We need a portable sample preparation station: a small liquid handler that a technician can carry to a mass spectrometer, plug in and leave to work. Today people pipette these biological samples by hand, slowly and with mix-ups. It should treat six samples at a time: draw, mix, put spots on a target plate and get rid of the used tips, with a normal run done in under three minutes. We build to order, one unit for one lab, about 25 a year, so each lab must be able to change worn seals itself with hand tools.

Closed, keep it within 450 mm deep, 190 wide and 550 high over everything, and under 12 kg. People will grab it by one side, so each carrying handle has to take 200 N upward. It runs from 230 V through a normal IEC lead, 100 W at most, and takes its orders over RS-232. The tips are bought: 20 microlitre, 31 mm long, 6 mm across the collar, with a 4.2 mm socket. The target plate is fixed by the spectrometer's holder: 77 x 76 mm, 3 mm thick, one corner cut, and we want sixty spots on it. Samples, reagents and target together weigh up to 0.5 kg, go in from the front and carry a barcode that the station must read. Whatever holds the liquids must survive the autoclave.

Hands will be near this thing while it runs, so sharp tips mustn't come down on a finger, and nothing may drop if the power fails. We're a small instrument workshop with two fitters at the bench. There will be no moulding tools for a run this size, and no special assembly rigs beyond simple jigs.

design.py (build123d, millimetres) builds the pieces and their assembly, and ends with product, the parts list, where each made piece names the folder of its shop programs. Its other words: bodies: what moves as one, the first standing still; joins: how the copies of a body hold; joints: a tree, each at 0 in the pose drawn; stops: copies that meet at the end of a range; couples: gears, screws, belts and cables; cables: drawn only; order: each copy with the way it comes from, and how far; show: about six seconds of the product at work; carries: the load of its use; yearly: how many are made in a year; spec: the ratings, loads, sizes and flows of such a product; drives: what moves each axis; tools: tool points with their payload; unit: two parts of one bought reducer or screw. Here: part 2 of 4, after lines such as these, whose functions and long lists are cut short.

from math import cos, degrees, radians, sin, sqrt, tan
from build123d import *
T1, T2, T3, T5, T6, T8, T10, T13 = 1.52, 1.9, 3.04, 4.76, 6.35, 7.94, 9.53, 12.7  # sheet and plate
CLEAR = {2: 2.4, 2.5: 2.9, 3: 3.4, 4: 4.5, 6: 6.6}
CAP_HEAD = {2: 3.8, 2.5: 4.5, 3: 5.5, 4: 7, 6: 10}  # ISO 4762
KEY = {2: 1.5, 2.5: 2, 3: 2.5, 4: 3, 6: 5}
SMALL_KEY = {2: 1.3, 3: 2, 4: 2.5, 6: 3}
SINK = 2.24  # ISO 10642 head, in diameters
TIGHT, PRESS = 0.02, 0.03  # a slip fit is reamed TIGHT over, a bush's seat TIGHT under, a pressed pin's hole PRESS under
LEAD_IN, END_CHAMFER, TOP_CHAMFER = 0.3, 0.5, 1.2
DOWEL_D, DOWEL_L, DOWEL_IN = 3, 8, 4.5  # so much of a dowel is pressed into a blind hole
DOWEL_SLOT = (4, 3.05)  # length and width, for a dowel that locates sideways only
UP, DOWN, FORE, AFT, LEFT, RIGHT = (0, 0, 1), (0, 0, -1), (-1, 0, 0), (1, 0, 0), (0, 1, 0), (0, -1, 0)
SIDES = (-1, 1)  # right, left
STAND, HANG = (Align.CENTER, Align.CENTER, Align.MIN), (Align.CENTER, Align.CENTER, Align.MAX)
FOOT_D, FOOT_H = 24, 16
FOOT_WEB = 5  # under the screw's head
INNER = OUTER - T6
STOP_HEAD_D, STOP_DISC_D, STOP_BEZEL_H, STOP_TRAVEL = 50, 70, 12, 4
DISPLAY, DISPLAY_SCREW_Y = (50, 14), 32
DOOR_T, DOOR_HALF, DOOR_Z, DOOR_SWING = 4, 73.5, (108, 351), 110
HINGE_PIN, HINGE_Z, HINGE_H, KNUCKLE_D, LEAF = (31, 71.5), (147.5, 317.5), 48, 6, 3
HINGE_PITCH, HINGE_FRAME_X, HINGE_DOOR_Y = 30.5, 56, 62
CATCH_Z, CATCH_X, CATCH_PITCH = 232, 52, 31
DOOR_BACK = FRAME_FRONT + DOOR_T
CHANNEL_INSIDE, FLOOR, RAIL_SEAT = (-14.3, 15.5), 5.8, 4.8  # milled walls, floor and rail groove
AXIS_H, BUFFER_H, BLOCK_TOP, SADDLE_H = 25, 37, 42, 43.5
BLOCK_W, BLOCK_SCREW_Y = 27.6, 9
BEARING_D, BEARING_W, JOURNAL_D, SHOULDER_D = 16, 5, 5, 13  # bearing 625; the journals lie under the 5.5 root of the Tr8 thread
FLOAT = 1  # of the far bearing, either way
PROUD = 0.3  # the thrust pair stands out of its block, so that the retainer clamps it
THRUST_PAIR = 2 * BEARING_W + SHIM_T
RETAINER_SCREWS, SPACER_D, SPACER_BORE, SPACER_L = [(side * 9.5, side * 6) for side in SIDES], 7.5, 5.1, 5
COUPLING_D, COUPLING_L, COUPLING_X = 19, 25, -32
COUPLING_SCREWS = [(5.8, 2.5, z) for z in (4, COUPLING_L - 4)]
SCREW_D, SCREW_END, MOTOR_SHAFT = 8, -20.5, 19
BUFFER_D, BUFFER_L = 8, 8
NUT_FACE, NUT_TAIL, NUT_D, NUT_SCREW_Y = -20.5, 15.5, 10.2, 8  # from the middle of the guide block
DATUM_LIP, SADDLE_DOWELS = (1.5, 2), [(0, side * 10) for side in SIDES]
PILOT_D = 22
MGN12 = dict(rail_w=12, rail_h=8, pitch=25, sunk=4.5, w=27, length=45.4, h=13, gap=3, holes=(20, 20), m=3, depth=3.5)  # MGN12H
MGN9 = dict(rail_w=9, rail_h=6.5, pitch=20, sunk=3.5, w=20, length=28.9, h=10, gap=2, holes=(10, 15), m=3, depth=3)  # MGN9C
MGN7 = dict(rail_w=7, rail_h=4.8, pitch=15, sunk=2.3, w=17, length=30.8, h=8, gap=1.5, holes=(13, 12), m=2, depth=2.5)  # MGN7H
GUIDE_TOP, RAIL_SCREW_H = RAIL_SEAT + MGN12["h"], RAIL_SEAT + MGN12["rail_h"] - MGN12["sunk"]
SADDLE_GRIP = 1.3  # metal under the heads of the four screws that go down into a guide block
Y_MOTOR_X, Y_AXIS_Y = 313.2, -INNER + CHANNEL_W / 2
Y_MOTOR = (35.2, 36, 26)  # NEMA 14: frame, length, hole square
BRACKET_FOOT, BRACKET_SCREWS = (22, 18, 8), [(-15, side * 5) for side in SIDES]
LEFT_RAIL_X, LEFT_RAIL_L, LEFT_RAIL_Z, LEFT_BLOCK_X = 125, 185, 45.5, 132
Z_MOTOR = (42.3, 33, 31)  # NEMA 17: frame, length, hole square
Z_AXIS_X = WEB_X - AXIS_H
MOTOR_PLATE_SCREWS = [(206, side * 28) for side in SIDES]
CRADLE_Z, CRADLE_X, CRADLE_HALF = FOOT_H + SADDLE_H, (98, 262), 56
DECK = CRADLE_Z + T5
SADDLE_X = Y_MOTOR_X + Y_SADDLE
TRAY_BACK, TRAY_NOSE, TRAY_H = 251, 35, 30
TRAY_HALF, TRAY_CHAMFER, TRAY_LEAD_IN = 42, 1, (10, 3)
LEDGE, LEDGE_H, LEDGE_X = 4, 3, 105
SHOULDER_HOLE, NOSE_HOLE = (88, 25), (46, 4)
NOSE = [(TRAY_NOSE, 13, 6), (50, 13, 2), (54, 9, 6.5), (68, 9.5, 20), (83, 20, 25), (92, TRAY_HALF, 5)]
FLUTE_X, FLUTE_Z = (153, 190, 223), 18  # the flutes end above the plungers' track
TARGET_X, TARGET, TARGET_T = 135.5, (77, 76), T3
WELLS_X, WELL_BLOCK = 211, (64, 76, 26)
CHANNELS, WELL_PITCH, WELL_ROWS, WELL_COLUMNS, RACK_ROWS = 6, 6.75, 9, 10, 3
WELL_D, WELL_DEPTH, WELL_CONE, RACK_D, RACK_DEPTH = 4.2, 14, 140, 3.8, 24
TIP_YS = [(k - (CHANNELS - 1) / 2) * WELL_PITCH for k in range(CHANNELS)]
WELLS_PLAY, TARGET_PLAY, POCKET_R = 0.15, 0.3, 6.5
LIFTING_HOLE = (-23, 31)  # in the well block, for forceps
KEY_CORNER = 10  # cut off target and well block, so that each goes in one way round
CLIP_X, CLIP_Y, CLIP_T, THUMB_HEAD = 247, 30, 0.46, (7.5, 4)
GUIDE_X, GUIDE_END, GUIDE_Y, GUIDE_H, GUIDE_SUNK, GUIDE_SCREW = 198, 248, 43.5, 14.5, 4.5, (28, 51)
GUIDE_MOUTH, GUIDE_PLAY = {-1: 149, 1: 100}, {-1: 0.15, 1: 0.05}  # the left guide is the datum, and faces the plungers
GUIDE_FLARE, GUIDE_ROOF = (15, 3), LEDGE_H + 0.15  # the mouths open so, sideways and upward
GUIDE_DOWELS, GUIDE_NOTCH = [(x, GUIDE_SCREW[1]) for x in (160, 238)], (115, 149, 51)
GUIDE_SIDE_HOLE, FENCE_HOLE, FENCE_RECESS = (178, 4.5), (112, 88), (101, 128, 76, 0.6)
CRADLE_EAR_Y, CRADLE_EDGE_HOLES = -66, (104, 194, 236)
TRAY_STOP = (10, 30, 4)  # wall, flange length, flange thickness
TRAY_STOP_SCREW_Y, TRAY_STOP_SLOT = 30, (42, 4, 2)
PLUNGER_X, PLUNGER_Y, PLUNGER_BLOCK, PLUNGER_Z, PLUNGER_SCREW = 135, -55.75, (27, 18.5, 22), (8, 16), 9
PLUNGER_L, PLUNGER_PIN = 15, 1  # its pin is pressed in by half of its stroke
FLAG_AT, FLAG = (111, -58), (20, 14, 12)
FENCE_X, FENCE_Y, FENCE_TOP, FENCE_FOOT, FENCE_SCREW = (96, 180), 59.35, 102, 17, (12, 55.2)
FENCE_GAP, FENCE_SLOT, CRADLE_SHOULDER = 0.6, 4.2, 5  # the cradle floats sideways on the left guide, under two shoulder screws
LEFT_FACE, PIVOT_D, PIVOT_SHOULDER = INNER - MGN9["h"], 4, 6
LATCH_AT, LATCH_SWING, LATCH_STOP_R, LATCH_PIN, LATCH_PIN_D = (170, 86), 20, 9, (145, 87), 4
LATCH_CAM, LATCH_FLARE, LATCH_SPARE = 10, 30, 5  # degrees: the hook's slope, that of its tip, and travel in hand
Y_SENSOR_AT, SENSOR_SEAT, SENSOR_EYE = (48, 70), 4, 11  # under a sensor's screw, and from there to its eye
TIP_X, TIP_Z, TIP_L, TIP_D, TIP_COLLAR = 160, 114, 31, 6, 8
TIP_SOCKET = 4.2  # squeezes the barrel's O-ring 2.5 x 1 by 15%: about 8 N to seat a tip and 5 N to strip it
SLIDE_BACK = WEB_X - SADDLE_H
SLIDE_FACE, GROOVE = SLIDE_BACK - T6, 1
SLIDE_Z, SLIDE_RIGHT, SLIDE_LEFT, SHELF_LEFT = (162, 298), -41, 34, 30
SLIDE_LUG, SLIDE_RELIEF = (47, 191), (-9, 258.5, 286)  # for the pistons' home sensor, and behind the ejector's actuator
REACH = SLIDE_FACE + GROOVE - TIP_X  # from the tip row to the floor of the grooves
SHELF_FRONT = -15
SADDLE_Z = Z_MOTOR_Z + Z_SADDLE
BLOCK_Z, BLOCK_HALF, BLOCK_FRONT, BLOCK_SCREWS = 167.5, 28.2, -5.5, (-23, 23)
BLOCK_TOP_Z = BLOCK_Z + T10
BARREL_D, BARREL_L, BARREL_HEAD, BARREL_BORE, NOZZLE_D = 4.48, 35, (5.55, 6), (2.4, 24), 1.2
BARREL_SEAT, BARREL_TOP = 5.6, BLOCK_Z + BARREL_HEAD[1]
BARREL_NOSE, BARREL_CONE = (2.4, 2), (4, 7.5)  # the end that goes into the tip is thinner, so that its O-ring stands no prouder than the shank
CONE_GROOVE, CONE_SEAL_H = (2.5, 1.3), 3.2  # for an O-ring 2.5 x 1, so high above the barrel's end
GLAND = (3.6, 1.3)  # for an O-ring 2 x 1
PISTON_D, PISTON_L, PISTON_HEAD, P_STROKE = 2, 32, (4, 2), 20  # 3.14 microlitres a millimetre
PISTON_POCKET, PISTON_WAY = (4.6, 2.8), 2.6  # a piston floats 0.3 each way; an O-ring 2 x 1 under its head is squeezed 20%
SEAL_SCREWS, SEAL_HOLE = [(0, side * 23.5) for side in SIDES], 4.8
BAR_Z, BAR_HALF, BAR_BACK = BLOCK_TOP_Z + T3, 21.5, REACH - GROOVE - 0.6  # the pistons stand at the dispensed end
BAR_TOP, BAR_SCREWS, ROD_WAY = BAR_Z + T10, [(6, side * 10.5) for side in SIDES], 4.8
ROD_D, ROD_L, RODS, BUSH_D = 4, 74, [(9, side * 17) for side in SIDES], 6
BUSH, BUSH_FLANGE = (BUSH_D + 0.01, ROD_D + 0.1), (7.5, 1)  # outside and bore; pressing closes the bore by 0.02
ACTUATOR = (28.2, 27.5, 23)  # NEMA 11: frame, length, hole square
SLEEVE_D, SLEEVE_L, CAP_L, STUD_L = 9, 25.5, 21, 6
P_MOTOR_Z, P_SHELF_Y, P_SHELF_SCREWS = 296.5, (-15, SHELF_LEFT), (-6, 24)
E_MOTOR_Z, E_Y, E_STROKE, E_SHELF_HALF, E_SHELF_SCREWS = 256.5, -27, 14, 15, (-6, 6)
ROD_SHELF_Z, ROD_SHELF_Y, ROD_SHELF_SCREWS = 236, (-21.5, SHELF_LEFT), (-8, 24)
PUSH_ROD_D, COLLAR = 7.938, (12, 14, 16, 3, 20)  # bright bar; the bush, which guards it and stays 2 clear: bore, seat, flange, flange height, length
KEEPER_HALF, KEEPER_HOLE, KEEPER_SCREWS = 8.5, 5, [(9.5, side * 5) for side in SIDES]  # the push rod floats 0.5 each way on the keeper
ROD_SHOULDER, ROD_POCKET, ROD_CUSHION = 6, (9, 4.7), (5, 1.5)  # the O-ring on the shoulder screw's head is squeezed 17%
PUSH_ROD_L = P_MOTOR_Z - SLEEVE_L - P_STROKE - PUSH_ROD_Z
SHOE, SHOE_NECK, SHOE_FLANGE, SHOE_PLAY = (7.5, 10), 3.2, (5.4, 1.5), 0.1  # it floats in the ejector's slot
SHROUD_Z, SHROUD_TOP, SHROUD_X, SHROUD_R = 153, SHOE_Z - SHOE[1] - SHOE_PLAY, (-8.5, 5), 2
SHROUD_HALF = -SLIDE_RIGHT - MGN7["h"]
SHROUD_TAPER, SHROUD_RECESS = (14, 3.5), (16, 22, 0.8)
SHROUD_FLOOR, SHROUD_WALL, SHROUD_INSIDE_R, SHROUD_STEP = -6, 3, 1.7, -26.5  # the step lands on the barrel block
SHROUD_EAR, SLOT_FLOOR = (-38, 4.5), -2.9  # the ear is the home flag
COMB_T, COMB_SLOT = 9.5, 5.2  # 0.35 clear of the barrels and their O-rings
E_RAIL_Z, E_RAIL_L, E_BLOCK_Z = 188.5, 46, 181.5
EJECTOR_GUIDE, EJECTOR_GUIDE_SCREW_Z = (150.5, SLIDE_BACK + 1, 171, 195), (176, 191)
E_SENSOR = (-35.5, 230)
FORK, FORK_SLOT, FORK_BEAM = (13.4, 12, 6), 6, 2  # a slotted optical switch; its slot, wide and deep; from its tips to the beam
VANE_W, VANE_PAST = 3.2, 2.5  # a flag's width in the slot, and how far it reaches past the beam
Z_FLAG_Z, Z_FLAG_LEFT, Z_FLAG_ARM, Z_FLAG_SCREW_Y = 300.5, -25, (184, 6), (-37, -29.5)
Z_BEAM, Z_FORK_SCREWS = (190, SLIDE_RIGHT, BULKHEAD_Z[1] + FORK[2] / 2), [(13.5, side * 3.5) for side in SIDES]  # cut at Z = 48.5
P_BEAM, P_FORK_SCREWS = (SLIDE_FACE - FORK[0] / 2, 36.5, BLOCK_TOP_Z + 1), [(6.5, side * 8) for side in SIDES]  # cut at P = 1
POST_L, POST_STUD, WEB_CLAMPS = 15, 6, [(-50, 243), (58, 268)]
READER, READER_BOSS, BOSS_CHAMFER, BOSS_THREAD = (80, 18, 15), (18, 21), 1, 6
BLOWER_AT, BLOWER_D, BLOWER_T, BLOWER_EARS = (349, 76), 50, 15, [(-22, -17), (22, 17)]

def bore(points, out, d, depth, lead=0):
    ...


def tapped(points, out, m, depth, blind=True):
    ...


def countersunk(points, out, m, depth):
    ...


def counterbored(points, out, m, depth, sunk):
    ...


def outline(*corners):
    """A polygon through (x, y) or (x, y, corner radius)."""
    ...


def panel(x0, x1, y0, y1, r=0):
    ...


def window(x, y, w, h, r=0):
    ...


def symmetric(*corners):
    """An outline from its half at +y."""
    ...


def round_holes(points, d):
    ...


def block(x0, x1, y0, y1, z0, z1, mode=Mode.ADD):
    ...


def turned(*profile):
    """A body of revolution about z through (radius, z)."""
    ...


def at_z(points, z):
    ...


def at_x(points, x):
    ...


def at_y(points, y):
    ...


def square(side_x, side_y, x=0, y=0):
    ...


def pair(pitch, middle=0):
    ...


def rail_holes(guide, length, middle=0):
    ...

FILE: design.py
def end_block(thickness, proud=0):
    """Stands in the channel; its origin is on the screw's axis, so far off the face that looks toward the motor."""
    floor = FLOOR - AXIS_H
    with BuildPart() as body:
        with BuildSketch(Plane.YZ.offset(-proud)):
            add(outline((-BLOCK_W / 2, floor), (BLOCK_W / 2, floor), (BLOCK_W / 2, BLOCK_TOP - AXIS_H, 5), (-BLOCK_W / 2, BLOCK_TOP - AXIS_H, 5)))
        extrude(amount=proud - thickness)
        tapped([(0, 0, BUFFER_H - AXIS_H)], AFT, 3, thickness, blind=False)
        tapped([(-thickness / 2, side * BLOCK_SCREW_Y, floor) for side in SIDES], DOWN, 3, 8)
    return body.part


def make_support_block():
    """Its bearing is free to slide along the bore, so that the screw is located at the motor's end only."""
    with BuildPart() as body:
        add(end_block(T8))
        bore([(0, 0, 0)], AFT, SHOULDER_D, T8)
        bore([(0, 0, 0)], AFT, BEARING_D + TIGHT, BEARING_W + 2 * FLOAT, LEAD_IN)
    return body.part


def make_bearing_block():
    with BuildPart() as body:
        add(end_block(T13, PROUD))
        bore([(0, 0, 0)], AFT, SHOULDER_D, T13)
        bore([(-PROUD, 0, 0)], AFT, BEARING_D, THRUST_PAIR - PROUD, LEAD_IN)
        tapped(at_x(RETAINER_SCREWS, 0), AFT, 3, T13, blind=False)
    return body.part


def make_bearing_retainer():
    with BuildPart() as plate:
        with BuildSketch():
            RectangleRounded(BLOCK_W - 0.4, 20, 3)
            Circle(SHOULDER_D / 2, mode=Mode.SUBTRACT)
            round_holes(RETAINER_SCREWS, CLEAR[3])
        extrude(amount=T1)
    return plate.part


def make_bearing_spacer():
    return ring(SPACER_BORE, SPACER_D, 0, SPACER_L)


def make_nut_block():
    """Its lip lies against the guide block's datum side, and its dowels square what it carries. The origin is the middle of the guide block's top."""
    h, axis, half, (lip_w, lip_h) = SADDLE_H - GUIDE_TOP, AXIS_H - GUIDE_TOP, MGN12["w"] / 2, DATUM_LIP
    with BuildPart() as body:
        block(NUT_FACE, NUT_TAIL, -half, half + lip_w, 0, h)
        block(NUT_FACE, NUT_TAIL, half, half + lip_w, -lip_h, 0)
        bore([(NUT_FACE, 0, axis)], FORE, NUT_D + 0.1, NUT_TAIL - NUT_FACE, LEAD_IN)
        tapped([(NUT_FACE, side * NUT_SCREW_Y, axis) for side in SIDES], FORE, 3, 5.5)
        bore(at_z(square(*MGN12["holes"]), h), UP, CLEAR[3], h)
        bore(at_z(SADDLE_DOWELS, h), UP, DOWEL_D - PRESS, DOWEL_IN + 0.5, LEAD_IN)
    return body.part


def make_y_motor_bracket():
    frame, _, holes = Y_MOTOR
    length, w, h = BRACKET_FOOT
    with BuildPart() as bracket:
        block(-T8, 0, -frame / 2, frame / 2, FLOOR, AXIS_H + frame / 2)
        block(-length, -T8, -w / 2, w / 2, FLOOR, FLOOR + h)
        bore([(-T8, 0, AXIS_H)], FORE, PILOT_D + 0.1, T8)
        counterbored(at_x(square(holes, holes, 0, AXIS_H), -T8), FORE, 3, T8, 3.2)
        tapped(at_z(BRACKET_SCREWS, FLOOR), DOWN, 3, h, blind=False)
    return bracket.part


def make_z_motor_plate():
    frame, _, holes = Z_MOTOR
    screws = [(x - Z_AXIS_X, y) for x, y in MOTOR_PLATE_SCREWS]
    with BuildPart() as plate:
        with BuildSketch():
            add(symmetric((-frame / 2, 22, 3), (-2, 22, 4), (-2, 34, 4), (frame / 2, 34, 4)))
        extrude(amount=T8)
        bore([(0, 0, T8)], UP, PILOT_D + 0.1, T8)
        countersunk(at_z(square(holes, holes), 0), DOWN, 3, T8)
        bore(at_z(screws, T8), UP, CLEAR[4], T8)
    return plate.part


# ================================================================ carrier
SADDLE_SCREWS = square(*MGN12["holes"], SADDLE_X, Y_AXIS_Y)
CRADLE_DOWELS = [(SADDLE_X + x, Y_AXIS_Y + y) for x, y in SADDLE_DOWELS]
GUIDE_SCREWS = square(2 * GUIDE_SCREW[0], 2 * GUIDE_SCREW[1], GUIDE_X)
FENCE_SCREWS = [(LEFT_BLOCK_X + side * FENCE_SCREW[0], FENCE_SCREW[1]) for side in SIDES]
PLUNGER_BLOCK_SCREWS = [(PLUNGER_X + side * PLUNGER_SCREW, PLUNGER_Y) for side in SIDES]
TRAY_STOP_SCREWS = [(TRAY_BACK + TRAY_STOP[0] / 2, side * TRAY_STOP_SCREW_Y) for side in SIDES]
LATCH_STOP = (LATCH_AT[0], LATCH_AT[1] + LATCH_STOP_R)


def make_cradle():
    """Its origin lies under the back of the tray."""
    def here(points):
        return [(x - TRAY_BACK, y, *r) for x, y, *r in points]
    (x0, x1), tab, ear = CRADLE_X, LEFT_BLOCK_X + FENCE_FOOT + 3, SADDLE_X + 17
    with BuildPart() as cradle:
        with BuildSketch():
            add(outline(*here([(x0, CRADLE_EAR_Y, 3), (ear - 38, CRADLE_EAR_Y, 3), (ear - 34, -70.5, 3), (ear, -70.5, 3), (ear, -CRADLE_HALF, 3),
                               (TRAY_BACK - 2, -CRADLE_HALF, 3), (x1, -TRAY_HALF, 3), (x1, TRAY_HALF, 3), (TRAY_BACK - 2, CRADLE_HALF, 3),
                               (tab + 3, CRADLE_HALF, 3), (tab, FENCE_Y - FENCE_GAP, 3), (x0, FENCE_Y - FENCE_GAP, 3)])))
            add(window(-72, 0, 118, 60, 10), mode=Mode.SUBTRACT)
            with Locations(*[(x, FENCE_Y) for x, _ in here(FENCE_SCREWS)]):
                SlotCenterToCenter(2 * (FENCE_Y - FENCE_SCREW[1] + FENCE_GAP), FENCE_SLOT, rotation=90, mode=Mode.SUBTRACT)
        extrude(amount=T5)
        counterbored(at_z(here(SADDLE_SCREWS), T5), UP, 3, T5, T5 - SADDLE_GRIP)
        tapped(at_z(here(GUIDE_SCREWS), T5), UP, 3, T5, blind=False)
        bore(at_z(here(CRADLE_DOWELS + GUIDE_DOWELS), T5), UP, DOWEL_D + TIGHT, T5)
        countersunk(at_z(here(PLUNGER_BLOCK_SCREWS + TRAY_STOP_SCREWS + [FLAG_AT]), 0), DOWN, 3, T5)
        bore(at_z(here([(x, CRADLE_EAR_Y if x < ear else -CRADLE_HALF) for x in CRADLE_EDGE_HOLES]), T5 / 2), RIGHT, 2.2, 3)
    return cradle.part


def make_side_bracket():
    """Joins the cradle to the left guide block and carries the latch; its origin is the middle of that block's face."""
    def here(points):
        return [(x - LEFT_BLOCK_X, z - LEFT_RAIL_Z, *r) for x, z, *r in points]
    (x0, x1), ledge, fence = FENCE_X, CRADLE_Z - LEFT_RAIL_Z, FENCE_Y - LEFT_FACE
    foot0, foot1, low = LEFT_BLOCK_X - FENCE_FOOT, LEFT_BLOCK_X + FENCE_FOOT, LEFT_RAIL_Z - 12
    with BuildPart() as bracket:
        with BuildSketch(Plane.XZ):
            add(outline(*here([(foot0, low, 3), (foot1, low, 3), (foot1, CRADLE_Z + 4, 4), (x1, 80, 4), (x1, FENCE_TOP, 4), (160, FENCE_TOP, 6),
                               (152, FENCE_TOP - 5, 6), (x0, FENCE_TOP - 5, 4), (x0, CRADLE_Z + 8, 4), (foot0, CRADLE_Z + 4, 4)])))
        extrude(amount=T13)
        block(x0 - LEFT_BLOCK_X, x1 - LEFT_BLOCK_X, -T13, fence, ledge, FENCE_TOP - LEFT_RAIL_Z, Mode.SUBTRACT)
        with BuildSketch(Plane.XZ.offset(-fence)):
            with Locations((-LEFT_BLOCK_X, -LEFT_RAIL_Z)):
                add(panel(*FENCE_RECESS[:3], FENCE_TOP + 5, 5))
        extrude(amount=-FENCE_RECESS[3], mode=Mode.SUBTRACT)
        counterbored(at_y(square(*MGN9["holes"]), -T13), RIGHT, 3, T13, 3.2)
        tapped([(x - LEFT_BLOCK_X, y - LEFT_FACE, ledge) for x, y in FENCE_SCREWS], UP, 3, 7)
        bore(at_y(here([LATCH_AT]), fence), RIGHT, PIVOT_D + TIGHT, -fence, LEAD_IN)
        bore(at_y(here([FENCE_HOLE]), fence), RIGHT, CLEAR[2.5], -fence)
        bore(at_y(here([LATCH_STOP]), fence), RIGHT, 3 - PRESS, -fence, LEAD_IN)
    return bracket.part


def guide_rebate(side):
    """Where the rebate's wall lies behind the lip, and how far from the mouth the lip is whole."""
    rebate = TRAY_HALF + LEDGE + GUIDE_PLAY[side] - GUIDE_Y
    return rebate, GUIDE_FLARE[0] * (1 + rebate / GUIDE_FLARE[1])


def guide_ramp(side):
    """The rebate's roof rises toward the mouth along these two (x, z)."""
    x, (run, rise) = GUIDE_MOUTH[side] + guide_rebate(side)[1], GUIDE_FLARE
    return [(x - run, GUIDE_ROOF + rise), (x, GUIDE_ROOF)]


def tray_guide(side, *notch):
    """Its lip holds the tray's ledge down. The origin is at the foot of the inner face, above the tip of the toe."""
    mouth, w, (rebate, flare) = GUIDE_MOUTH[side], CRADLE_HALF - GUIDE_Y, guide_rebate(side)
    corners = [(mouth, rebate + GUIDE_FLARE[1], 0), (mouth + flare, 0, 0), (GUIDE_END, 0, 0), (GUIDE_END, w, 0), *notch, (mouth, w, 0)]
    with BuildPart() as guide:
        with BuildSketch():
            add(outline(*[(x, side * y, r) for x, y, r in corners[::side]]))
        extrude(amount=GUIDE_H)
        chamfer(guide.edges().group_by(Axis.Z)[-1], TOP_CHAMFER)
        with BuildSketch(Plane.XZ):
            ramp = guide_ramp(side)
            add(outline((mouth, 0), (GUIDE_END, 0), (GUIDE_END, GUIDE_ROOF), *ramp[::-1], (mouth, ramp[0][1])))
        extrude(amount=rebate, both=True, mode=Mode.SUBTRACT)
        counterbored([(x, y - side * GUIDE_Y, GUIDE_H) for x, y in GUIDE_SCREWS if side * y > 0], UP, 3, GUIDE_H, GUIDE_SUNK)
    return guide.part


def make_tray_guide():
    with BuildPart() as guide:
        add(tray_guide(-1))
        bore(at_y([GUIDE_SIDE_HOLE], GUIDE_Y - CRADLE_HALF), RIGHT, 2.5, 4)
    return guide.part


def make_datum_guide():
    """Notched round the cradle's shoulder screws."""
    (x0, x1, y), w = GUIDE_NOTCH, CRADLE_HALF - GUIDE_Y
    slant = CRADLE_HALF - y
    with BuildPart() as guide:
        add(tray_guide(1, (x1 + slant, w, 0), (x1, w - slant, POCKET_R), (x0, w - slant, POCKET_R), (x0 - slant, w, 0)))
        bore([(x, y - GUIDE_Y, 0) for x, y in GUIDE_DOWELS], DOWN, DOWEL_D - PRESS, DOWEL_IN + 0.5, LEAD_IN)
    return guide.part


def make_tray_stop():
    wall, flange, t = TRAY_STOP
    with BuildPart() as stop:
        with BuildSketch(Plane.XY.offset(TRAY_H)):
            add(symmetric((0, TRAY_HALF), (flange, TRAY_HALF, 2)))
        extrude(amount=-t)
        block(0, wall, -TRAY_HALF, TRAY_HALF, 0, TRAY_H - t)
        with BuildSketch(Plane.XY.offset(TRAY_H)):
            with Locations((wall / 2, 0)):
                SlotOverall(*TRAY_STOP_SLOT[:2], rotation=90)
        extrude(amount=-TRAY_STOP_SLOT[2], mode=Mode.SUBTRACT)
        tapped([(x - TRAY_BACK, y, 0) for x, y in TRAY_STOP_SCREWS], DOWN, 3, 8)
    return stop.part


def make_plunger_block():
    """Holds the two spring plungers that press the tray against the left guide; it overhangs the tray's ledge."""
    length, w, h = PLUNGER_BLOCK
    inside = -GUIDE_Y - PLUNGER_Y
    with BuildPart() as body:
        with BuildSketch(Plane.XZ.offset(-inside)):
            add(outline((-length / 2, 0), (length / 2, 0), (length / 2, h, 4), (-length / 2, h, 4)))
        extrude(amount=inside + w / 2)
        block(-length / 2, length / 2, w / 2, inside, 0, LEDGE_H + 0.5, Mode.SUBTRACT)
        tapped([(0, -w / 2, z) for z in PLUNGER_Z], RIGHT, 6, inside + w / 2, blind=False)
        tapped([(side * PLUNGER_SCREW, 0, 0) for side in SIDES], DOWN, 3, 8)
    return body.part


def make_home_flag():
    length, w, h = FLAG
    with BuildPart() as flag:
        with BuildSketch():
            RectangleRounded(length, w, 3)
        extrude(amount=h)
        chamfer(flag.edges().group_by(Axis.Z)[-1], TOP_CHAMFER)
        tapped([(0, 0, 0)], DOWN, 3, 8.5)
    return flag.part


def make_latch():
    """The tray's pin lifts it by the ramp on the way in. A finger shuts it: its hook is a cam that draws the tray against its stop,
    and a wave washer keeps it as set. The origin is its pivot."""
    x, z = LATCH_PIN[0] - LATCH_AT[0], LATCH_PIN[1] - LATCH_AT[1]
    short = degrees(0.25 / LATCH_STOP_R)  # the slot is wider than its pin, so its arc is shorter than the swing and the spare travel together

    def cam(up):
        return x - LATCH_PIN_D / 2 / cos(radians(LATCH_CAM)) + up * tan(radians(LATCH_CAM)), z + up

    tip = (cam(-3.5)[0] - 2 * tan(radians(LATCH_FLARE)), z - 5.5)
    with BuildPart() as latch:
        with BuildSketch():
            add(outline((7, -7, 5), (9, 29, 8), (-14, 55, 3), (-20, 50, 3), (-4, 30, 3), (-19, 27, 1), (-11, 20, 2), (-10, z + 9, 3), (x - 13, z + 9, 1),
                        (x - 13, z + 4.5, 1), (tip[0] - 1.3, tip[1], 0.4), (*tip, 0.4), cam(-3.5), cam(4.5), (-9, z + 4.5, 2), (-6, -7, 3)))
            with BuildLine(mode=Mode.PRIVATE) as arc:
                CenterArc((0, 0), LATCH_STOP_R, 90 - LATCH_SPARE + short, LATCH_SWING + LATCH_SPARE - 2 * short)
            SlotArc(arc.edges()[0], 3.6, mode=Mode.SUBTRACT)
        extrude(amount=T3)
        tapped([(0, 0, T3)], UP, 3, T3, blind=False)
    return latch.part


def keyed(x, length, w, play=0):
    """A rounded rectangle with its front left corner cut off."""
    x0, x1, y, cut = x - length / 2 - play, x + length / 2 + play, w / 2 + play, KEY_CORNER + (2 - sqrt(2)) * play
    return outline(*[(*corner, POCKET_R) for corner in ((x0, -y), (x1, -y), (x1, y), (x0 + cut, y), (x0, y - cut))])


def make_tray():
    """Its rear corners lead it in past the plungers. The origin is the middle of its lower rear edge."""
    def here(points):
        return [(x - TRAY_BACK, y, *r) for x, y, *r in points]

    def tail(half):
        return [(-TRAY_LEAD_IN[0], half, 10), (0, half - TRAY_LEAD_IN[1], 2)]

    (target_l, target_w), (wells_l, wells_w, wells_h) = TARGET, WELL_BLOCK
    pockets = [(keyed(TARGET_X - TRAY_BACK, target_l, target_w, TARGET_PLAY), TARGET_T),
               (keyed(WELLS_X - TRAY_BACK, wells_l, wells_w, WELLS_PLAY), wells_h),
               (symmetric(*here([(TRAY_NOSE + 4, 5.5, 4), (70, 5.5, 15), (86, 18, 8), (93.5, 22, 3.5)])), 8)]
    with BuildPart() as tray:
        with BuildSketch():
            add(symmetric(*here(NOSE), *tail(TRAY_HALF)))
        extrude(amount=TRAY_H)
        with BuildSketch(Plane.XY.offset(TRAY_H)):
            with Locations(*[(x - TRAY_BACK, side * (TRAY_HALF + POCKET_R - 0.8)) for x in FLUTE_X for side in SIDES]):
                Circle(POCKET_R)
        extrude(amount=FLUTE_Z - TRAY_H, mode=Mode.SUBTRACT)
        for shape, depth in pockets:
            with BuildSketch(Plane.XY.offset(TRAY_H)):
                add(shape)
            extrude(amount=-depth, mode=Mode.SUBTRACT)
        chamfer(tray.edges().group_by(Axis.Z)[-1], TRAY_CHAMFER)
        with BuildSketch():
            wide = TRAY_HALF + LEDGE
            add(symmetric(*here(NOSE + [(LEDGE_X - LEDGE, TRAY_HALF, POCKET_R), (LEDGE_X, wide, 3)]), *tail(wide)))
        extrude(amount=LEDGE_H)
        with BuildSketch():
            add(window(TARGET_X - TRAY_BACK, -2.5, target_l - 6, target_w - 13, POCKET_R))
            add(window(WELLS_X - TRAY_BACK, 0, wells_l - 12, wells_w - 12, POCKET_R))
        extrude(amount=TRAY_H, mode=Mode.SUBTRACT)
        tapped([(CLIP_X - TRAY_BACK, side * CLIP_Y, TRAY_H) for side in SIDES], UP, 3, 7)
        bore([(LATCH_PIN[0] - TRAY_BACK, TRAY_HALF, LATCH_PIN[1] - DECK)], LEFT, LATCH_PIN_D - PRESS, 8, LEAD_IN)
        for side in SIDES:
            bore([(SHOULDER_HOLE[0] - TRAY_BACK, side * SHOULDER_HOLE[1], TRAY_H)], UP, 2.5, 4)
            bore([(NOSE_HOLE[0] - TRAY_BACK, side * NOSE[0][1], NOSE_HOLE[1])], (0, side, 0), 2.5, 4)
    return tray.part


def make_target():
    with BuildPart() as target:
        with BuildSketch():
            add(keyed(0, *TARGET))
        extrude(amount=TARGET_T)
    return target.part


def make_well_block():
    """Its front rows rack a set of tips for each liquid, in blind holes. The wells behind hold samples, reagents and wash;
    those beside the tips' reach hold water against drying. It lifts out to be autoclaved."""
    length, w, h = WELL_BLOCK
    rows, columns = [[(k - (count - 1) / 2) * WELL_PITCH for k in range(count)] for count in (WELL_ROWS, WELL_COLUMNS)]
    places = [(x, y) for x in rows[RACK_ROWS:] for y in columns]
    with BuildPart() as wells:
        with BuildSketch():
            add(keyed(0, length, w))
        extrude(amount=h)
        bore([(x, y, h) for x in rows[:RACK_ROWS] for y in TIP_YS], UP, RACK_D, RACK_DEPTH)
        bore([(LIFTING_HOLE[0], side * LIFTING_HOLE[1], h) for side in SIDES], UP, RACK_D, 6)
        bore(at_z(places, h), UP, WELL_D, WELL_DEPTH)
        with Locations(*at_z(places, h - WELL_DEPTH)):
            Cone(0, WELL_D / 2, WELL_D / 2 / tan(radians(WELL_CONE / 2)), align=HANG, mode=Mode.SUBTRACT)
    return wells.part


def make_well_clip():
    """A turn-button: with its thumb screw eased it swings aside and frees the well block."""
    with BuildPart() as clip:
        with BuildSketch():
            add(panel(-5.4, 3.5, -4, 4, 2))
            Circle(CLEAR[3] / 2, mode=Mode.SUBTRACT)
        extrude(amount=CLIP_T)
    return clip.part


# ================================================================ head; the origins lie on the tip row
SHELVES = [(BLOCK_Z, T10, BLOCK_SCREWS), (ROD_SHELF_Z, T6, ROD_SHELF_SCREWS), (P_MOTOR_Z - T8, T8, P_SHELF_SCREWS),
           (E_MOTOR_Z - T8, T8, [E_Y + y for y in E_SHELF_SCREWS])]
SHELF_SCREW_H = 3.2  # above a shelf's underside
SHELF_SCREWS = [[(y, z + SHELF_SCREW_H) for y in ys] for z, _, ys in SHELVES]
HEAD_SCREWS = [(y, SADDLE_Z + z) for z, y in square(*MGN12["holes"])]
HEAD_DOWELS = [(y, SADDLE_Z + z) for z, y in SADDLE_DOWELS]
SLIDE_MIDDLE = SLIDE_FACE + T6 / 2
EJECTOR_GUIDE_SCREWS = [(SLIDE_MIDDLE, z) for z in EJECTOR_GUIDE_SCREW_Z]
E_BLOCK_SCREWS = [(TIP_X + x, E_BLOCK_Z + z) for z, x in square(*MGN7["holes"])]
E_RAIL_SCREW_Z = rail_holes(MGN7, E_RAIL_L, E_RAIL_Z)
P_SENSOR_SCREWS = [(P_BEAM[1] + y, P_BEAM[2] + z) for y, z in P_FORK_SCREWS]
Z_FLAG_SCREWS = [(SLIDE_MIDDLE, y) for y in Z_FLAG_SCREW_Y]


def make_slide_plate():
    """Its origin is on its front face, at the bench. Grooves locate the barrel block and the shelves."""
    (z0, z1), (lug_y, lug_z), right, left = SLIDE_Z, SLIDE_LUG, SLIDE_RIGHT - 4, SLIDE_LEFT + 4
    grooves = [pair(2 * BLOCK_HALF + 8), (right, left), (P_SHELF_Y[0] - 4, left), (right, left)]
    with BuildPart() as plate:
        with BuildSketch(Plane.YZ):
            add(outline((SLIDE_RIGHT, z0, 2), (lug_y, z0, 2), (lug_y, lug_z, 2), (SLIDE_LEFT, lug_z, 5), (SLIDE_LEFT, z1, 2), (Z_FLAG_LEFT + 2.5, z1, 3.5),
                        (Z_FLAG_LEFT, Z_FLAG_Z, 2), (SLIDE_RIGHT, Z_FLAG_Z, 2)))
        extrude(amount=T6)
        with BuildSketch(Plane.YZ):
            for (z, t, _), ys in zip(SHELVES, grooves):
                add(panel(*ys, z, z + t + 0.05, 3))
            add(panel(right, *SLIDE_RELIEF, 3))
        extrude(amount=GROOVE, mode=Mode.SUBTRACT)
        countersunk(at_x(sum(SHELF_SCREWS, []), T6), AFT, 3, T6)
        counterbored(at_x(HEAD_SCREWS, 0), FORE, 3, T6, T6 - SADDLE_GRIP)
        bore(at_x(HEAD_DOWELS, T6), AFT, DOWEL_D + TIGHT, T6)
        with BuildSketch(Plane.YZ):
            with Locations((0, BLOCK_Z + T10 / 2)):
                SlotOverall(*DOWEL_SLOT, rotation=90)
        extrude(amount=T6, mode=Mode.SUBTRACT)
        tapped(at_x([E_SENSOR, *P_SENSOR_SCREWS], 0), FORE, 3, T6, blind=False)
        tapped([(T6 / 2, SLIDE_RIGHT, z) for z in EJECTOR_GUIDE_SCREW_Z], RIGHT, 3, 6)
        tapped([(T6 / 2, y, Z_FLAG_Z) for y in Z_FLAG_SCREW_Y], UP, 3, 6)
    return plate.part

def make_z_flag():
    """Lies on top of the slide plate, in the case's x and y; its tail cuts the beam of the Z home sensor."""
    (x, y, _), (arm_x, arm_w), front, back = Z_BEAM, Z_FLAG_ARM, SLIDE_FACE - 1.5, SLIDE_BACK + 1.5
    arm, vane, root, end = pair(arm_w, y), pair(VANE_W, y), x - FORK_BEAM - 1, x + VANE_PAST
    with BuildPart() as flag:
        with BuildSketch():
            add(outline((front, arm[0], 1), (arm_x, arm[0]), (root, vane[0]), (end, vane[0]), (end, vane[1]), (root, vane[1]), (arm_x, arm[1]),
                        (back, arm[1], 1), (back, Z_FLAG_LEFT, 1), (front, Z_FLAG_LEFT, 1)))
        extrude(amount=T3)
        countersunk(at_z(Z_FLAG_SCREWS, T3), UP, 3, T3)
    return flag.part


def shelf(front, ys, thickness, screws):
    with BuildPart() as plate:
        with BuildSketch():
            add(outline((front, ys[0], 1), (REACH, ys[0]), (REACH, ys[1]), (front, ys[1], 1)))
        extrude(amount=thickness)
        tapped([(REACH, y, SHELF_SCREW_H) for y in screws], AFT, 3, 7.6)
    return plate.part


def actuator_shelf(ys, screws, outer, out):
    """Its outer edge takes the post of a cable clamp."""
    with BuildPart() as plate:
        add(shelf(SHELF_FRONT, ys, T8, screws))
        bore([(0, 0, T8)], UP, SLEEVE_D + 1, T8)
        bore([(0, 0, T8)], UP, PILOT_D + 0.1, 2, LEAD_IN)
        bore(at_z(square(ACTUATOR[2], ACTUATOR[2]), T8), UP, CLEAR[2.5], T8)
        tapped([(0, outer, SHELF_SCREW_H)], out, 3, POST_STUD + 1)
    return plate.part


def make_plunger_shelf():
    return actuator_shelf(P_SHELF_Y, P_SHELF_SCREWS, SHELF_LEFT, LEFT)


def make_ejector_shelf():
    return actuator_shelf((-E_SHELF_HALF, E_SHELF_HALF), E_SHELF_SCREWS, -E_SHELF_HALF, RIGHT)


def make_rod_shelf():
    with BuildPart() as plate:
        add(shelf(SHELF_FRONT, ROD_SHELF_Y, T6, ROD_SHELF_SCREWS))
        bore([(0, 0, T6)], UP, COLLAR[1] - TIGHT, T6, LEAD_IN)
        bore(at_z(RODS, 0), DOWN, ROD_D + TIGHT, T6, LEAD_IN)
    return plate.part


def make_barrel_block():
    """The barrels go in from below, so that they and their seals are changed with the head in place."""
    with BuildPart() as body:
        add(shelf(BLOCK_FRONT, (-BLOCK_HALF, BLOCK_HALF), T10, BLOCK_SCREWS))
        bore([(0, y, 0) for y in TIP_YS], DOWN, PISTON_WAY, T10)
        bore([(0, y, 0) for y in TIP_YS], DOWN, BARREL_SEAT, BARREL_HEAD[1])
        bore(at_z(RODS, T10), UP, ROD_D - PRESS, T10, LEAD_IN)
        tapped(at_z(SEAL_SCREWS, T10), UP, 3, T10, blind=False)
        bore([(REACH, 0, T10 / 2)], AFT, DOWEL_D - PRESS, DOWEL_IN + 0.5, LEAD_IN)
    return body.part


def make_barrel():
    """Cylinder and tip cone in one, with the piston's seal in its mouth and the tip's in a groove; it hangs from z = 0."""
    (d, h), r, (nose_d, nose_l), (cone_d, cone_l), (root, groove_w) = BARREL_HEAD, BARREL_D / 2, BARREL_NOSE, BARREL_CONE, CONE_GROOVE
    with BuildPart() as barrel:
        add(turned((0, 0), (d / 2, 0), (d / 2, -h), (r, -h), (r, cone_l + 1 - BARREL_L), (cone_d / 2, cone_l - BARREL_L), (cone_d / 2, nose_l - BARREL_L),
                   (nose_d / 2, -BARREL_L), (0, -BARREL_L)))
        add(ring(root, d, *pair(groove_w, CONE_SEAL_H - BARREL_L)), mode=Mode.SUBTRACT)
        bore([(0, 0, 0)], UP, NOZZLE_D, BARREL_L)
        bore([(0, 0, 0)], UP, *BARREL_BORE)
        bore([(0, 0, 0)], UP, *GLAND)
    return barrel.part


def make_seal_plate():
    """Holds the barrels up by their heads, and backs the guide rods."""
    with BuildPart() as plate:
        with BuildSketch():
            add(panel(BLOCK_FRONT, REACH - GROOVE - 0.3, -BLOCK_HALF, BLOCK_HALF, 1))
        extrude(amount=T3)
        bore([(0, y, T3) for y in TIP_YS], UP, SEAL_HOLE, T3)
        countersunk(at_z(SEAL_SCREWS, 0), DOWN, 3, T3)
    return plate.part


def make_piston_bar():
    """The pistons' heads lie flat on the floors of their pockets, so that all stand out alike, and each slides sideways to suit its own seal."""
    with BuildPart() as bar:
        with BuildSketch():
            add(panel(BLOCK_FRONT, BAR_BACK, -BAR_HALF, BAR_HALF, 1))
        extrude(amount=T10)
        bore([(0, y, 0) for y in TIP_YS], DOWN, *PISTON_POCKET)
        bore(at_z(RODS, T10), UP, BUSH_D - TIGHT, T10, LEAD_IN)
        bore([(0, 0, T10)], UP, *ROD_POCKET)
        tapped(at_z(BAR_SCREWS + KEEPER_SCREWS, T10), UP, 3, T10, blind=False)
    return bar.part


def make_piston_retainer():
    """Shuts the pistons' pockets. Its tab is the flag of their home sensor, and passes behind the ejector's wall."""
    (front, back), root, end = pair(VANE_W, P_BEAM[0] - TIP_X), P_BEAM[1] - FORK_BEAM - 1.5, P_BEAM[1] + VANE_PAST
    with BuildPart() as plate:
        with BuildSketch():
            add(outline((BLOCK_FRONT, -BAR_HALF, 1), (BAR_BACK, -BAR_HALF, 1), (BAR_BACK, root - 5, 2), (back, root, 1), (back, end), (front, end),
                        (front, BAR_HALF, 1), (BLOCK_FRONT, BAR_HALF, 1)))
        extrude(amount=T3)
        bore([(0, y, T3) for y in TIP_YS], UP, PISTON_WAY, T3)
        bore(at_z(RODS, T3), UP, ROD_WAY, T3)
        countersunk(at_z(BAR_SCREWS, 0), DOWN, 3, T3)
    return plate.part


def make_rod_keeper():
    """The push rod's end bears on it and is free sideways, so that the actuator takes thrust only; an O-ring below keeps it free of lash."""
    with BuildPart() as plate:
        with BuildSketch():
            add(panel(BLOCK_FRONT, BAR_BACK, -KEEPER_HALF, KEEPER_HALF, 1))
        extrude(amount=T5)
        bore([(0, 0, T5)], UP, KEEPER_HOLE, T5)
        bore(at_z(KEEPER_SCREWS, T5), UP, CLEAR[3], T5)
    return plate.part


def make_rod_bush():
    r, inside, c, (flange, h) = BUSH[0] / 2, BUSH[1] / 2, LEAD_IN, BUSH_FLANGE
    return turned((inside, 0), (r - c, 0), (r, c), (r, T8), (flange / 2, T8), (flange / 2, T8 + h), (inside, T8 + h))


def make_push_rod():
    r, c = PUSH_ROD_D / 2, END_CHAMFER
    with BuildPart() as rod:
        add(turned((0, 0), (r - c, 0), (r, c), (r, PUSH_ROD_L - c), (r - c, PUSH_ROD_L), (0, PUSH_ROD_L)))
        tapped([(0, 0, PUSH_ROD_L)], UP, 3, STUD_L + 1)
        tapped([(0, 0, 0)], DOWN, 3, STUD_L + 1)
    return rod.part


def make_ejector_shoe():
    """Screwed tight on the actuator's stud. It pushes and lifts the ejector, and is free sideways, so that the actuator takes thrust only."""
    (d, length), (flange, t) = SHOE, SHOE_FLANGE
    z = -length - SHOE_PLAY - SHROUD_WALL
    with BuildPart() as shoe:
        add(turned((0, z - t), (flange / 2, z - t), (flange / 2, z), (SHOE_NECK / 2, z), (SHOE_NECK / 2, -length), (d / 2, -length), (d / 2, 0), (0, 0)))
        tapped([(0, 0, 0)], UP, 3, STUD_L + 1)
    return shoe.part


def make_ejector():
    """The shroud round the pistons. A ball guide on its right wall takes the moment of its off-centre drive, and its comb strips the tips.
    It stands on z = 0, open at the back and the top."""
    h, (front, back), half, r = SHROUD_TOP - SHROUD_Z, SHROUD_X, SHROUD_HALF, SHROUD_INSIDE_R
    (rise, taper), (ear_y, ear_h), (recess_w, recess_h, recess) = SHROUD_TAPER, SHROUD_EAR, SHROUD_RECESS
    inner, step, roof = half - SHROUD_WALL, BLOCK_TOP_Z + E_STROKE - SHROUD_Z, h - SHROUD_WALL
    relief, roof_end = pair(SHOE_FLANGE[0] + 2 * r + 0.2, E_Y)
    with BuildPart() as shroud:
        with BuildSketch():
            add(symmetric((front, half, SHROUD_R), (back, half)))
        extrude(amount=h)
        with BuildSketch(Plane.YZ):
            for side in SIDES:
                add(outline(*[(side * half, 0), (side * half, rise), (side * (half - taper), 0)][::side]))
        extrude(amount=back - front, both=True, mode=Mode.SUBTRACT)
        with BuildSketch(Plane.XZ):
            add(outline((front, 0), (front + taper, 0), (front, rise)))
        extrude(amount=half, both=True, mode=Mode.SUBTRACT)
        with BuildSketch(Plane.YZ):
            add(outline((-half, h - ear_h - 2 * r), (1 - half, h - ear_h - 2 * r), (1 - half, h), (ear_y, h), (ear_y, h - ear_h), (-half, h - ear_h, r)))
        extrude(amount=back)
        with BuildSketch(Plane.YZ.offset(front)):
            with Locations((0, h)):
                SlotOverall(2 * recess_h, recess_w, rotation=90)
        extrude(amount=recess, mode=Mode.SUBTRACT)
        with BuildSketch(Plane.YZ.offset(SHROUD_FLOOR)):
            add(outline((-inner, COMB_T, r), (inner, COMB_T, r), (inner, h), (roof_end, h), (roof_end, roof), (relief, roof, r), (relief, roof - 4, r),
                        (SHROUD_STEP, roof - 4), (SHROUD_STEP, step), (-inner, step, r)))
        extrude(amount=back - SHROUD_FLOOR, mode=Mode.SUBTRACT)
        for y in TIP_YS:
            block(SLOT_FLOOR, back, *pair(COMB_SLOT, y), 0, COMB_T, Mode.SUBTRACT)
        block(SLOT_FLOOR, back, *pair(SHOE_NECK + 0.6, E_Y), roof, h, Mode.SUBTRACT)
        for z in E_RAIL_SCREW_Z:
            tapped([(0, -half, z - SHROUD_Z)], RIGHT, 2, half + SHROUD_STEP, blind=False)
    return shroud.part


def make_ejector_guide():
    """Carries the ejector's guide block. It lies flat, in the case's x and z."""
    with BuildPart() as guide:
        with BuildSketch():
            add(panel(*EJECTOR_GUIDE, 1.5))
        extrude(amount=T3)
        bore(at_z(EJECTOR_GUIDE_SCREWS, T3), UP, CLEAR[3], T3)
        countersunk(at_z(E_BLOCK_SCREWS, T3), UP, 2, T3)
    return guide.part


# ================================================================ bought parts
def hex_socket(z, key, depth):
    with BuildSketch(Plane.XY.offset(z)) as socket:
        RegularPolygon(key / 2, 6, major_radius=False)
    extrude(socket.sketch, amount=-depth, mode=Mode.SUBTRACT)


def screw(standard, m, length):
    r, tip = m / 2, 0.1 * m
    shank = [(0, -length), (r - tip, -length), (r, tip - length)]
    head, top, key = {
        "ISO4762": ([(r, 0), (CAP_HEAD[m] / 2, 0), (CAP_HEAD[m] / 2, 0.9 * m), (0.45 * CAP_HEAD[m], m)], m, KEY[m]),
        "ISO7380": ([(r, 0), (0.95 * m, 0), (0.95 * m, 0.1 * m), (0.75 * m, 0.35 * m), (0.42 * m, 0.55 * m)], 0.55 * m, SMALL_KEY.get(m)),
        "ISO10642": ([(r, r - SINK * r), (SINK * r, 0)], 0, SMALL_KEY.get(m)),
        "ISO4026": ([(r, 0)], 0, m / 2),
    }[standard]
    with BuildPart() as part:
        add(turned(*shank, *head, (0, top)))
        hex_socket(top, key, 0.4 * m)
    return part.part


def dowel(d, length):
    r, c = d / 2, 0.1 * d
    return turned((0, 0), (r - c, 0), (r, c), (r, length - c), (r - c, length), (0, length))


def ring(inside, outside, z0, z1):
    return turned((inside / 2, z0), (outside / 2, z0), (outside / 2, z1), (inside / 2, z1))


def make_clinch_nut():
    return turned((2, -0.9), (2.7, -0.9), (2.7, 0), (3.95, 0), (3.95, 2), (2, 2))


def make_locknut():
    with BuildPart() as nut:
        with BuildSketch():
            RegularPolygon(4, 6, major_radius=False, rotation=30)
            Circle(JOURNAL_D / 2, mode=Mode.SUBTRACT)
        extrude(amount=2.5)
    return nut.part


def make_foot():
    r, hole = FOOT_D / 2, CLEAR[3] / 2
    return turned((4.5, -FOOT_H), (r - 0.5, -FOOT_H, 2.5), (r, 0), (hole, 0), (hole, -FOOT_WEB), (4.5, -FOOT_WEB))


def make_buffer():
    return turned((0, -5), (1.5, -5), (1.5, 0), (BUFFER_D / 2, 0), (BUFFER_D / 2, BUFFER_L, 1), (0, BUFFER_L))


def motor_case(frame, length, holes, m):
    """Its face is z = 0, and the body lies behind it, at -z; the socket is at +x."""
    with BuildPart() as case:
        for z, h, corner in ((0, 0.25 * length, 0.08), (-0.25 * length, 0.5 * length, 0.14), (-0.75 * length, 0.25 * length, 0.08)):
            with BuildSketch(Plane.XY.offset(z)) as section:
                Rectangle(frame, frame)
                chamfer(section.vertices(), round(corner * frame, 1))
            extrude(amount=-h)
        Cylinder(PILOT_D / 2, 1.8, align=STAND)
        block(frame / 2, frame / 2 + 5, -6, 6, 0.5 - length, 6.5 - length)
        bore(at_z(square(holes, holes), 0), UP, m, 4.5)
    return case.part


def stepper(frame, length, holes):
    with BuildPart() as stator:
        add(motor_case(frame, length, holes, 3))
        bore([(0, 0, 2)], UP, 5.1, length)
        bore([(0, 0, -6)], UP, 0.6 * frame + 0.4, length - 12)
    return stator.part


def rotor(frame, length):
    r = 0.3 * frame
    with BuildPart() as part:
        add(turned((0, 2.2 - length), (2.5, 2.2 - length), (2.5, 6.2 - length), (r, 6.2 - length), (r, -6.2), (2.5, -6.2), (2.5, MOTOR_SHAFT), (0, MOTOR_SHAFT)))
    return part.part


def make_actuator():
    length = ACTUATOR[1]
    with BuildPart() as case:
        add(motor_case(*ACTUATOR, 2.5))
        Cylinder(SLEEVE_D / 2, SLEEVE_L, align=STAND)
        add(turned((0, -length), (8, -length), (8, -length - 1.5), (SLEEVE_D / 2, -length - 1.5), (SLEEVE_D / 2, -length - CAP_L, 1), (0, -length - CAP_L)))
        bore([(0, 0, SLEEVE_L)], UP, 5.1, SLEEVE_L + length + CAP_L - 2)
    return case.part


def make_actuator_shaft():
    end = SLEEVE_L + STUD_L
    return turned((0, -44), (2.5, -44), (2.5, SLEEVE_L), (1.5, SLEEVE_L), (1.5, end), (0, end))


def make_coupling():
    with BuildPart() as coupling:
        Cylinder(COUPLING_D / 2, COUPLING_L, align=STAND)
        bore([(0, 0, 0)], DOWN, JOURNAL_D, COUPLING_L)
        for z in (8, 11, 13.5, 16.5):
            add(ring(12, COUPLING_D + 1, z, z + 0.5), mode=Mode.SUBTRACT)
        for x, y, z in COUPLING_SCREWS:
            block(0, COUPLING_D, -0.4, 0.4, z - 4.5, z + 4.5, Mode.SUBTRACT)
            counterbored([(x, y + 8, z)], LEFT, 2.5, y + 8, 8)
            bore([(x, 0, z)], LEFT, 2.5, COUPLING_D / 2)
    return coupling.part


def lead_screw(bearing, support):
    """Along z, in the stage's x. The ends are machined for the bearings, the locknut and the coupling."""
    r, j, shoulder, tail = SCREW_D / 2, JOURNAL_D / 2, bearing - THRUST_PAIR, support - FLOAT
    return turned((0, tail - 6), (j - 0.4, tail - 6), (j + 0.003, tail - 5.6), (j + 0.003, tail), (r, tail), (r, shoulder), (j, shoulder),
                  (j, SCREW_END - 0.4), (j - 0.4, SCREW_END), (0, SCREW_END))


def make_lead_nut():
    with BuildPart() as nut:
        with BuildSketch():
            Circle(11)
            Rectangle(22, 12, mode=Mode.INTERSECT)
            round_holes([(side * NUT_SCREW_Y, 0) for side in SIDES], CLEAR[3])
        extrude(amount=3.5)
        Cylinder(NUT_D / 2, 16, align=HANG)
        bore([(0, 0, 3.5)], UP, SCREW_D + 0.2, 20)
    return nut.part


def rail(guide, length):
    half, h = guide["rail_w"] / 2, guide["rail_h"]
    with BuildPart() as part:
        block(-length / 2, length / 2, -half, half, 0, h)
        for side in SIDES:
            block(-length / 2, length / 2, side * half - 0.8, side * half + 0.8, h - 3, h - 1.5, Mode.SUBTRACT)
        counterbored([(x, 0, h) for x in rail_holes(guide, length)], UP, guide["m"], h, guide["sunk"])
    return part.part


def guide_block(guide):
    half, rail_half, rail_h = guide["length"] / 2, guide["rail_w"] / 2 + 0.03, guide["rail_h"]
    with BuildPart() as part:
        block(-half, half, -guide["w"] / 2, guide["w"] / 2, guide["gap"], guide["h"])
        block(-half, half, -rail_half, rail_half, 0, rail_h + 0.03, Mode.SUBTRACT)
        for side in SIDES:
            block(-half, half, side * rail_half - 0.7, side * rail_half + 0.7, rail_h - 2.95, rail_h - 1.55)
        bore(at_z(square(*guide["holes"]), guide["h"]), UP, guide["m"], guide["depth"])
    return part.part


def sensor(eye, looks):
    """Its lead leaves at the +x end."""
    with BuildPart() as body:
        block(-15, 8, -4, 4, 0, 8)
        counterbored([(0, 0, 8)], UP, 3, 8, 8 - SENSOR_SEAT)
        bore([eye], looks, 4, 0.5)
    return body.part


def fork(foot, holes, out):
    """A slotted optical switch on a foot. Its beam crosses the origin along y, and its slot opens toward -x."""
    w, length, t = FORK
    with BuildPart() as body:
        block(-FORK_BEAM, length - FORK_BEAM, -w / 2, w / 2, -t / 2, t / 2)
        block(*foot)
        block(-FORK_BEAM, FORK_SLOT - FORK_BEAM, -FORK_SLOT / 2, FORK_SLOT / 2, -w, w, Mode.SUBTRACT)
        bore(holes, out, CLEAR[3], SENSOR_SEAT)
        for side in SIDES:
            bore([(0, side * FORK_SLOT / 2, 0)], (0, -side, 0), 1, 0.5)
    return body.part


def make_z_home_sensor():
    (w, _, t), top = FORK, SENSOR_SEAT - FORK[2] / 2
    return fork((FORK_SLOT, Z_FORK_SCREWS[0][0] + 3.5, -w / 2, w / 2, -t / 2, top), at_z(Z_FORK_SCREWS, top), UP)


def make_p_home_sensor():
    (x, z), top = P_FORK_SCREWS[1], SENSOR_SEAT - FORK[0] / 2
    return fork((*pair(7, x), -FORK[0] / 2, top, -z - 3.5, z + 3.5), at_y(P_FORK_SCREWS, top), LEFT)


def make_piston():
    """Hangs from z = 0."""
    (head_d, head_h), r = PISTON_HEAD, PISTON_D / 2
    return turned((0, -PISTON_L), (r - LEAD_IN, -PISTON_L), (r, LEAD_IN - PISTON_L), (r, -head_h), (head_d / 2, -head_h), (head_d / 2, 0), (0, 0))


def o_ring(inside, cord):
    return Torus((inside + cord) / 2, cord / 2)


def make_tip():
    """Its socket is a plain bore for the barrel's O-ring; a seat for the barrel's nose sets its depth."""
    socket, end, (nose_d, nose_l) = TIP_SOCKET / 2, BARREL_TOP - BARREL_L - TIP_Z, BARREL_NOSE
    slope, neck = (BARREL_CONE[0] - nose_d) / 2 / nose_l, TIP_L - TIP_COLLAR
    seat = [(r, end + (r - nose_d / 2) / slope) for r in (socket, 1.45)]
    return turned((0.2, 0), (0.4, 0), (1.2, neck - 4), (1.8, neck), (TIP_D / 2, neck), (TIP_D / 2, TIP_L), (socket + LEAD_IN, TIP_L),
                  (socket, TIP_L - 2 * LEAD_IN), *seat, (1.4, neck), (0.85, neck - 4))


def make_collar_bush():
    inside, seat, flange, h, length = COLLAR
    r = seat / 2 + TIGHT
    return turned((inside / 2, -length), (r - LEAD_IN, -length), (r, LEAD_IN - length), (r, 0), (flange / 2, 0), (flange / 2, h), (inside / 2, h))


def make_spring_plunger():
    reach = PLUNGER_L + PLUNGER_PIN
    with BuildPart() as plunger:
        add(turned((0, -reach), (1.35, -reach, 0.9), (1.35, -PLUNGER_L), (3, -PLUNGER_L), (3, 0), (0, 0)))
        hex_socket(0, 3, 2.5)
    return plunger.part


def shoulder_screw(shoulder, thread_l, head_d):
    r = (PIVOT_D - TIGHT) / 2
    with BuildPart() as part:
        add(turned((0, -thread_l), (1.5, -thread_l), (1.5, 0), (r, 0), (r, shoulder), (head_d / 2, shoulder), (head_d / 2, shoulder + 3, 0.5), (0, shoulder + 3)))
        hex_socket(shoulder + 3, 2.5, 2)
    return part.part


def make_thumb_screw():
    d, h = THUMB_HEAD
    with BuildPart() as part:
        add(turned((0, -6), (1.5, -6), (1.5, 0), (d / 2, 0), (d / 2, h), (0, h)))
        with PolarLocations(d / 2, 16):
            Cylinder(0.3, h, align=STAND, mode=Mode.SUBTRACT)
    return part.part


def knuckle_dog(z, start):
    """A sector in the knuckle; two of them meet at each end of the door's swing."""
    with BuildPart() as dog:
        with BuildSketch(Plane.XZ.rotated((0, 0, start))):
            add(panel(1.5, KNUCKLE_D / 2, z, z + 3))
        revolve(axis=Axis.Z, revolution_arc=(360 - DOOR_SWING) / 2)
    return dog.part


def make_frame_leaf():
    """Its origin is on the pin, at half height."""
    h, r, face = HINGE_H / 2, KNUCKLE_D / 2, INNER - HINGE_PIN[1]
    with BuildPart() as leaf:
        block(0, 30, face - LEAF, face, -h, h)
        with Locations((0, 0, 0)):
            Cylinder(r + 0.2, HINGE_H - 16, mode=Mode.SUBTRACT)
        with Locations((0, 0, -h), (0, 0, h - 8)):
            Cylinder(r, 8, align=STAND)
        Cylinder(1.5, HINGE_H)
        add(knuckle_dog(8 - h, 0))
        bore([(HINGE_FRAME_X - HINGE_PIN[0], face, z) for z in pair(HINGE_PITCH)], LEFT, CLEAR[3], LEAF)
    return leaf.part


def make_door_leaf():
    h, r, back = HINGE_H / 2, KNUCKLE_D / 2, DOOR_BACK - HINGE_PIN[0]
    with BuildPart() as leaf:
        block(back, back + LEAF, -22, -0.5, -h, h)
        block(0, back, -r, -0.5, 11.05 - h, h - 8.05)
        with Locations((0, 0, 11.05 - h)):
            Cylinder(r, HINGE_H - 19.1, align=STAND)
        add(knuckle_dog(8.05 - h, -(360 - DOOR_SWING) / 2))
        Cylinder(1.55, HINGE_H, mode=Mode.SUBTRACT)
        bore([(back, HINGE_DOOR_Y - HINGE_PIN[1], z) for z in pair(HINGE_PITCH)], FORE, 3, LEAF)
    return leaf.part


def make_door_catch():
    """Its origin is between its screws, on the frame."""
    face = DOOR_BACK + T3 - CATCH_X
    with BuildPart() as catch:
        with BuildSketch():
            add(panel(face + 2, 6, -20, 20, 4))
        extrude(amount=3)
        block(face, 6, -11, 11, 0, 12)
        bore([(0, y, 3) for y in pair(CATCH_PITCH)], UP, CLEAR[3], 3)
    return catch.part


def make_stop_button():
    """Stands on the legend disc."""
    with BuildPart() as body:
        add(turned((0, -22), (11, -22), (11, 0), (12.5, 0), (11.5, 5), (13, 6), (13, STOP_BEZEL_H), (0, STOP_BEZEL_H)))
        bore([(0, 0, STOP_BEZEL_H)], UP, 12.1, 3)
        bore([(0, 0, STOP_BEZEL_H - 3)], UP, 15.1, 2 + STOP_TRAVEL)
    return body.part


def make_stop_mushroom():
    r, z = STOP_HEAD_D / 2, STOP_BEZEL_H + STOP_TRAVEL
    with BuildPart() as head:
        with BuildSketch(Plane.XZ):
            with BuildLine():
                Polyline((0, z + 10), (0, STOP_BEZEL_H - 5), (7.5, STOP_BEZEL_H - 5), (7.5, STOP_BEZEL_H - 3), (6, STOP_BEZEL_H - 3), (6, z), (r - 3, z))
                ThreePointArc((r - 3, z), (r, z + 2.5), (r - 2, z + 5.5))
                RadiusArc((r - 2, z + 5.5), (0, z + 10), -62)
            make_face()
        revolve(axis=Axis.Z)
    return head.part


def make_stop_contacts():
    with BuildPart() as contacts:
        block(-15, 15, -15, 15, -32, 0)
        bore([(0, 0, 0)], UP, 22, 10)
    return contacts.part


def make_rocker():
    """The panel's face is z = 0; its long side lies along x."""
    with BuildPart() as rocker:
        Box(21, 15, 2, align=STAND)
        Box(19, 12.7, 11, align=HANG)
        Box(7.8, 4.8, 17.1, align=HANG)
        with BuildSketch(Plane.XZ):
            add(outline((-8.3, 2), (8.3, 2), (8.3, 5.1), (0, 3.1), (-8.3, 3.1)))
        extrude(amount=5, both=True)
    return rocker.part


def make_start_switch():
    """The same rocker with a spring return; its two wings snap behind the strip."""
    with BuildPart() as switch:
        add(make_rocker())
        with BuildSketch(Plane.XZ):
            for side in SIDES:
                add(outline(*[(side * 9.5, -T1), (side * 9.5, -7), (side * 10, -T1)][::side]))
        extrude(amount=2, both=True)
    return switch.part


def make_display():
    """Its board lies on the back of the front beam, at z = 0."""
    with BuildPart() as display:
        Box(2 * DISPLAY_SCREW_Y + 8, 24, 1.6, align=STAND)
        Box(40, 16, 8, align=STAND)
        Box(*DISPLAY, T8 + T1 + 1, align=HANG)
        bore([(side * DISPLAY_SCREW_Y, 0, 1.6) for side in SIDES], UP, 3.2, 1.6)
    return display.part


def make_reader():
    length, w, h = READER
    with BuildPart() as reader:
        with BuildSketch(Plane.YZ.offset(-0.35 * length)):
            add(outline((-w / 2, 0, 2), (w / 2, 0, 2), (w / 2, 6 - h), (w / 2 - 3, -h, 1), (3 - w / 2, -h, 1), (-w / 2, 6 - h)))
        extrude(amount=length)
        for side in SIDES:
            block(-0.35 * length, 0.65 * length, *pair(1, side * w / 2), -5.5, -4.5, Mode.SUBTRACT)
        block(15, 45, -4, 4, -h - 2, -h)
        bore([(0, 0, 0)], UP, 4, 8)
    return reader.part


def make_blower():
    """Lies on z = 0; it blows toward -x."""
    r = BLOWER_D / 2
    with BuildPart() as blower:
        with BuildSketch():
            Circle(r)
            add(panel(-r - 2, 0, r - 19, r))
            with Locations(*BLOWER_EARS):
                Circle(4.5)
            round_holes(BLOWER_EARS, CLEAR[3])
        extrude(amount=BLOWER_T)
        with BuildSketch(Plane.XY.offset(BLOWER_T)):
            Circle(17)
            Circle(9, mode=Mode.SUBTRACT)
            with PolarLocations(13, 9):
                Rectangle(10, 1, rotation=25, mode=Mode.SUBTRACT)
        extrude(amount=-8, mode=Mode.SUBTRACT)
        block(-r - 2, -r + 4, r - 17.5, r - 1.5, 1.5, BLOWER_T - 1.5, Mode.SUBTRACT)
    return blower.part
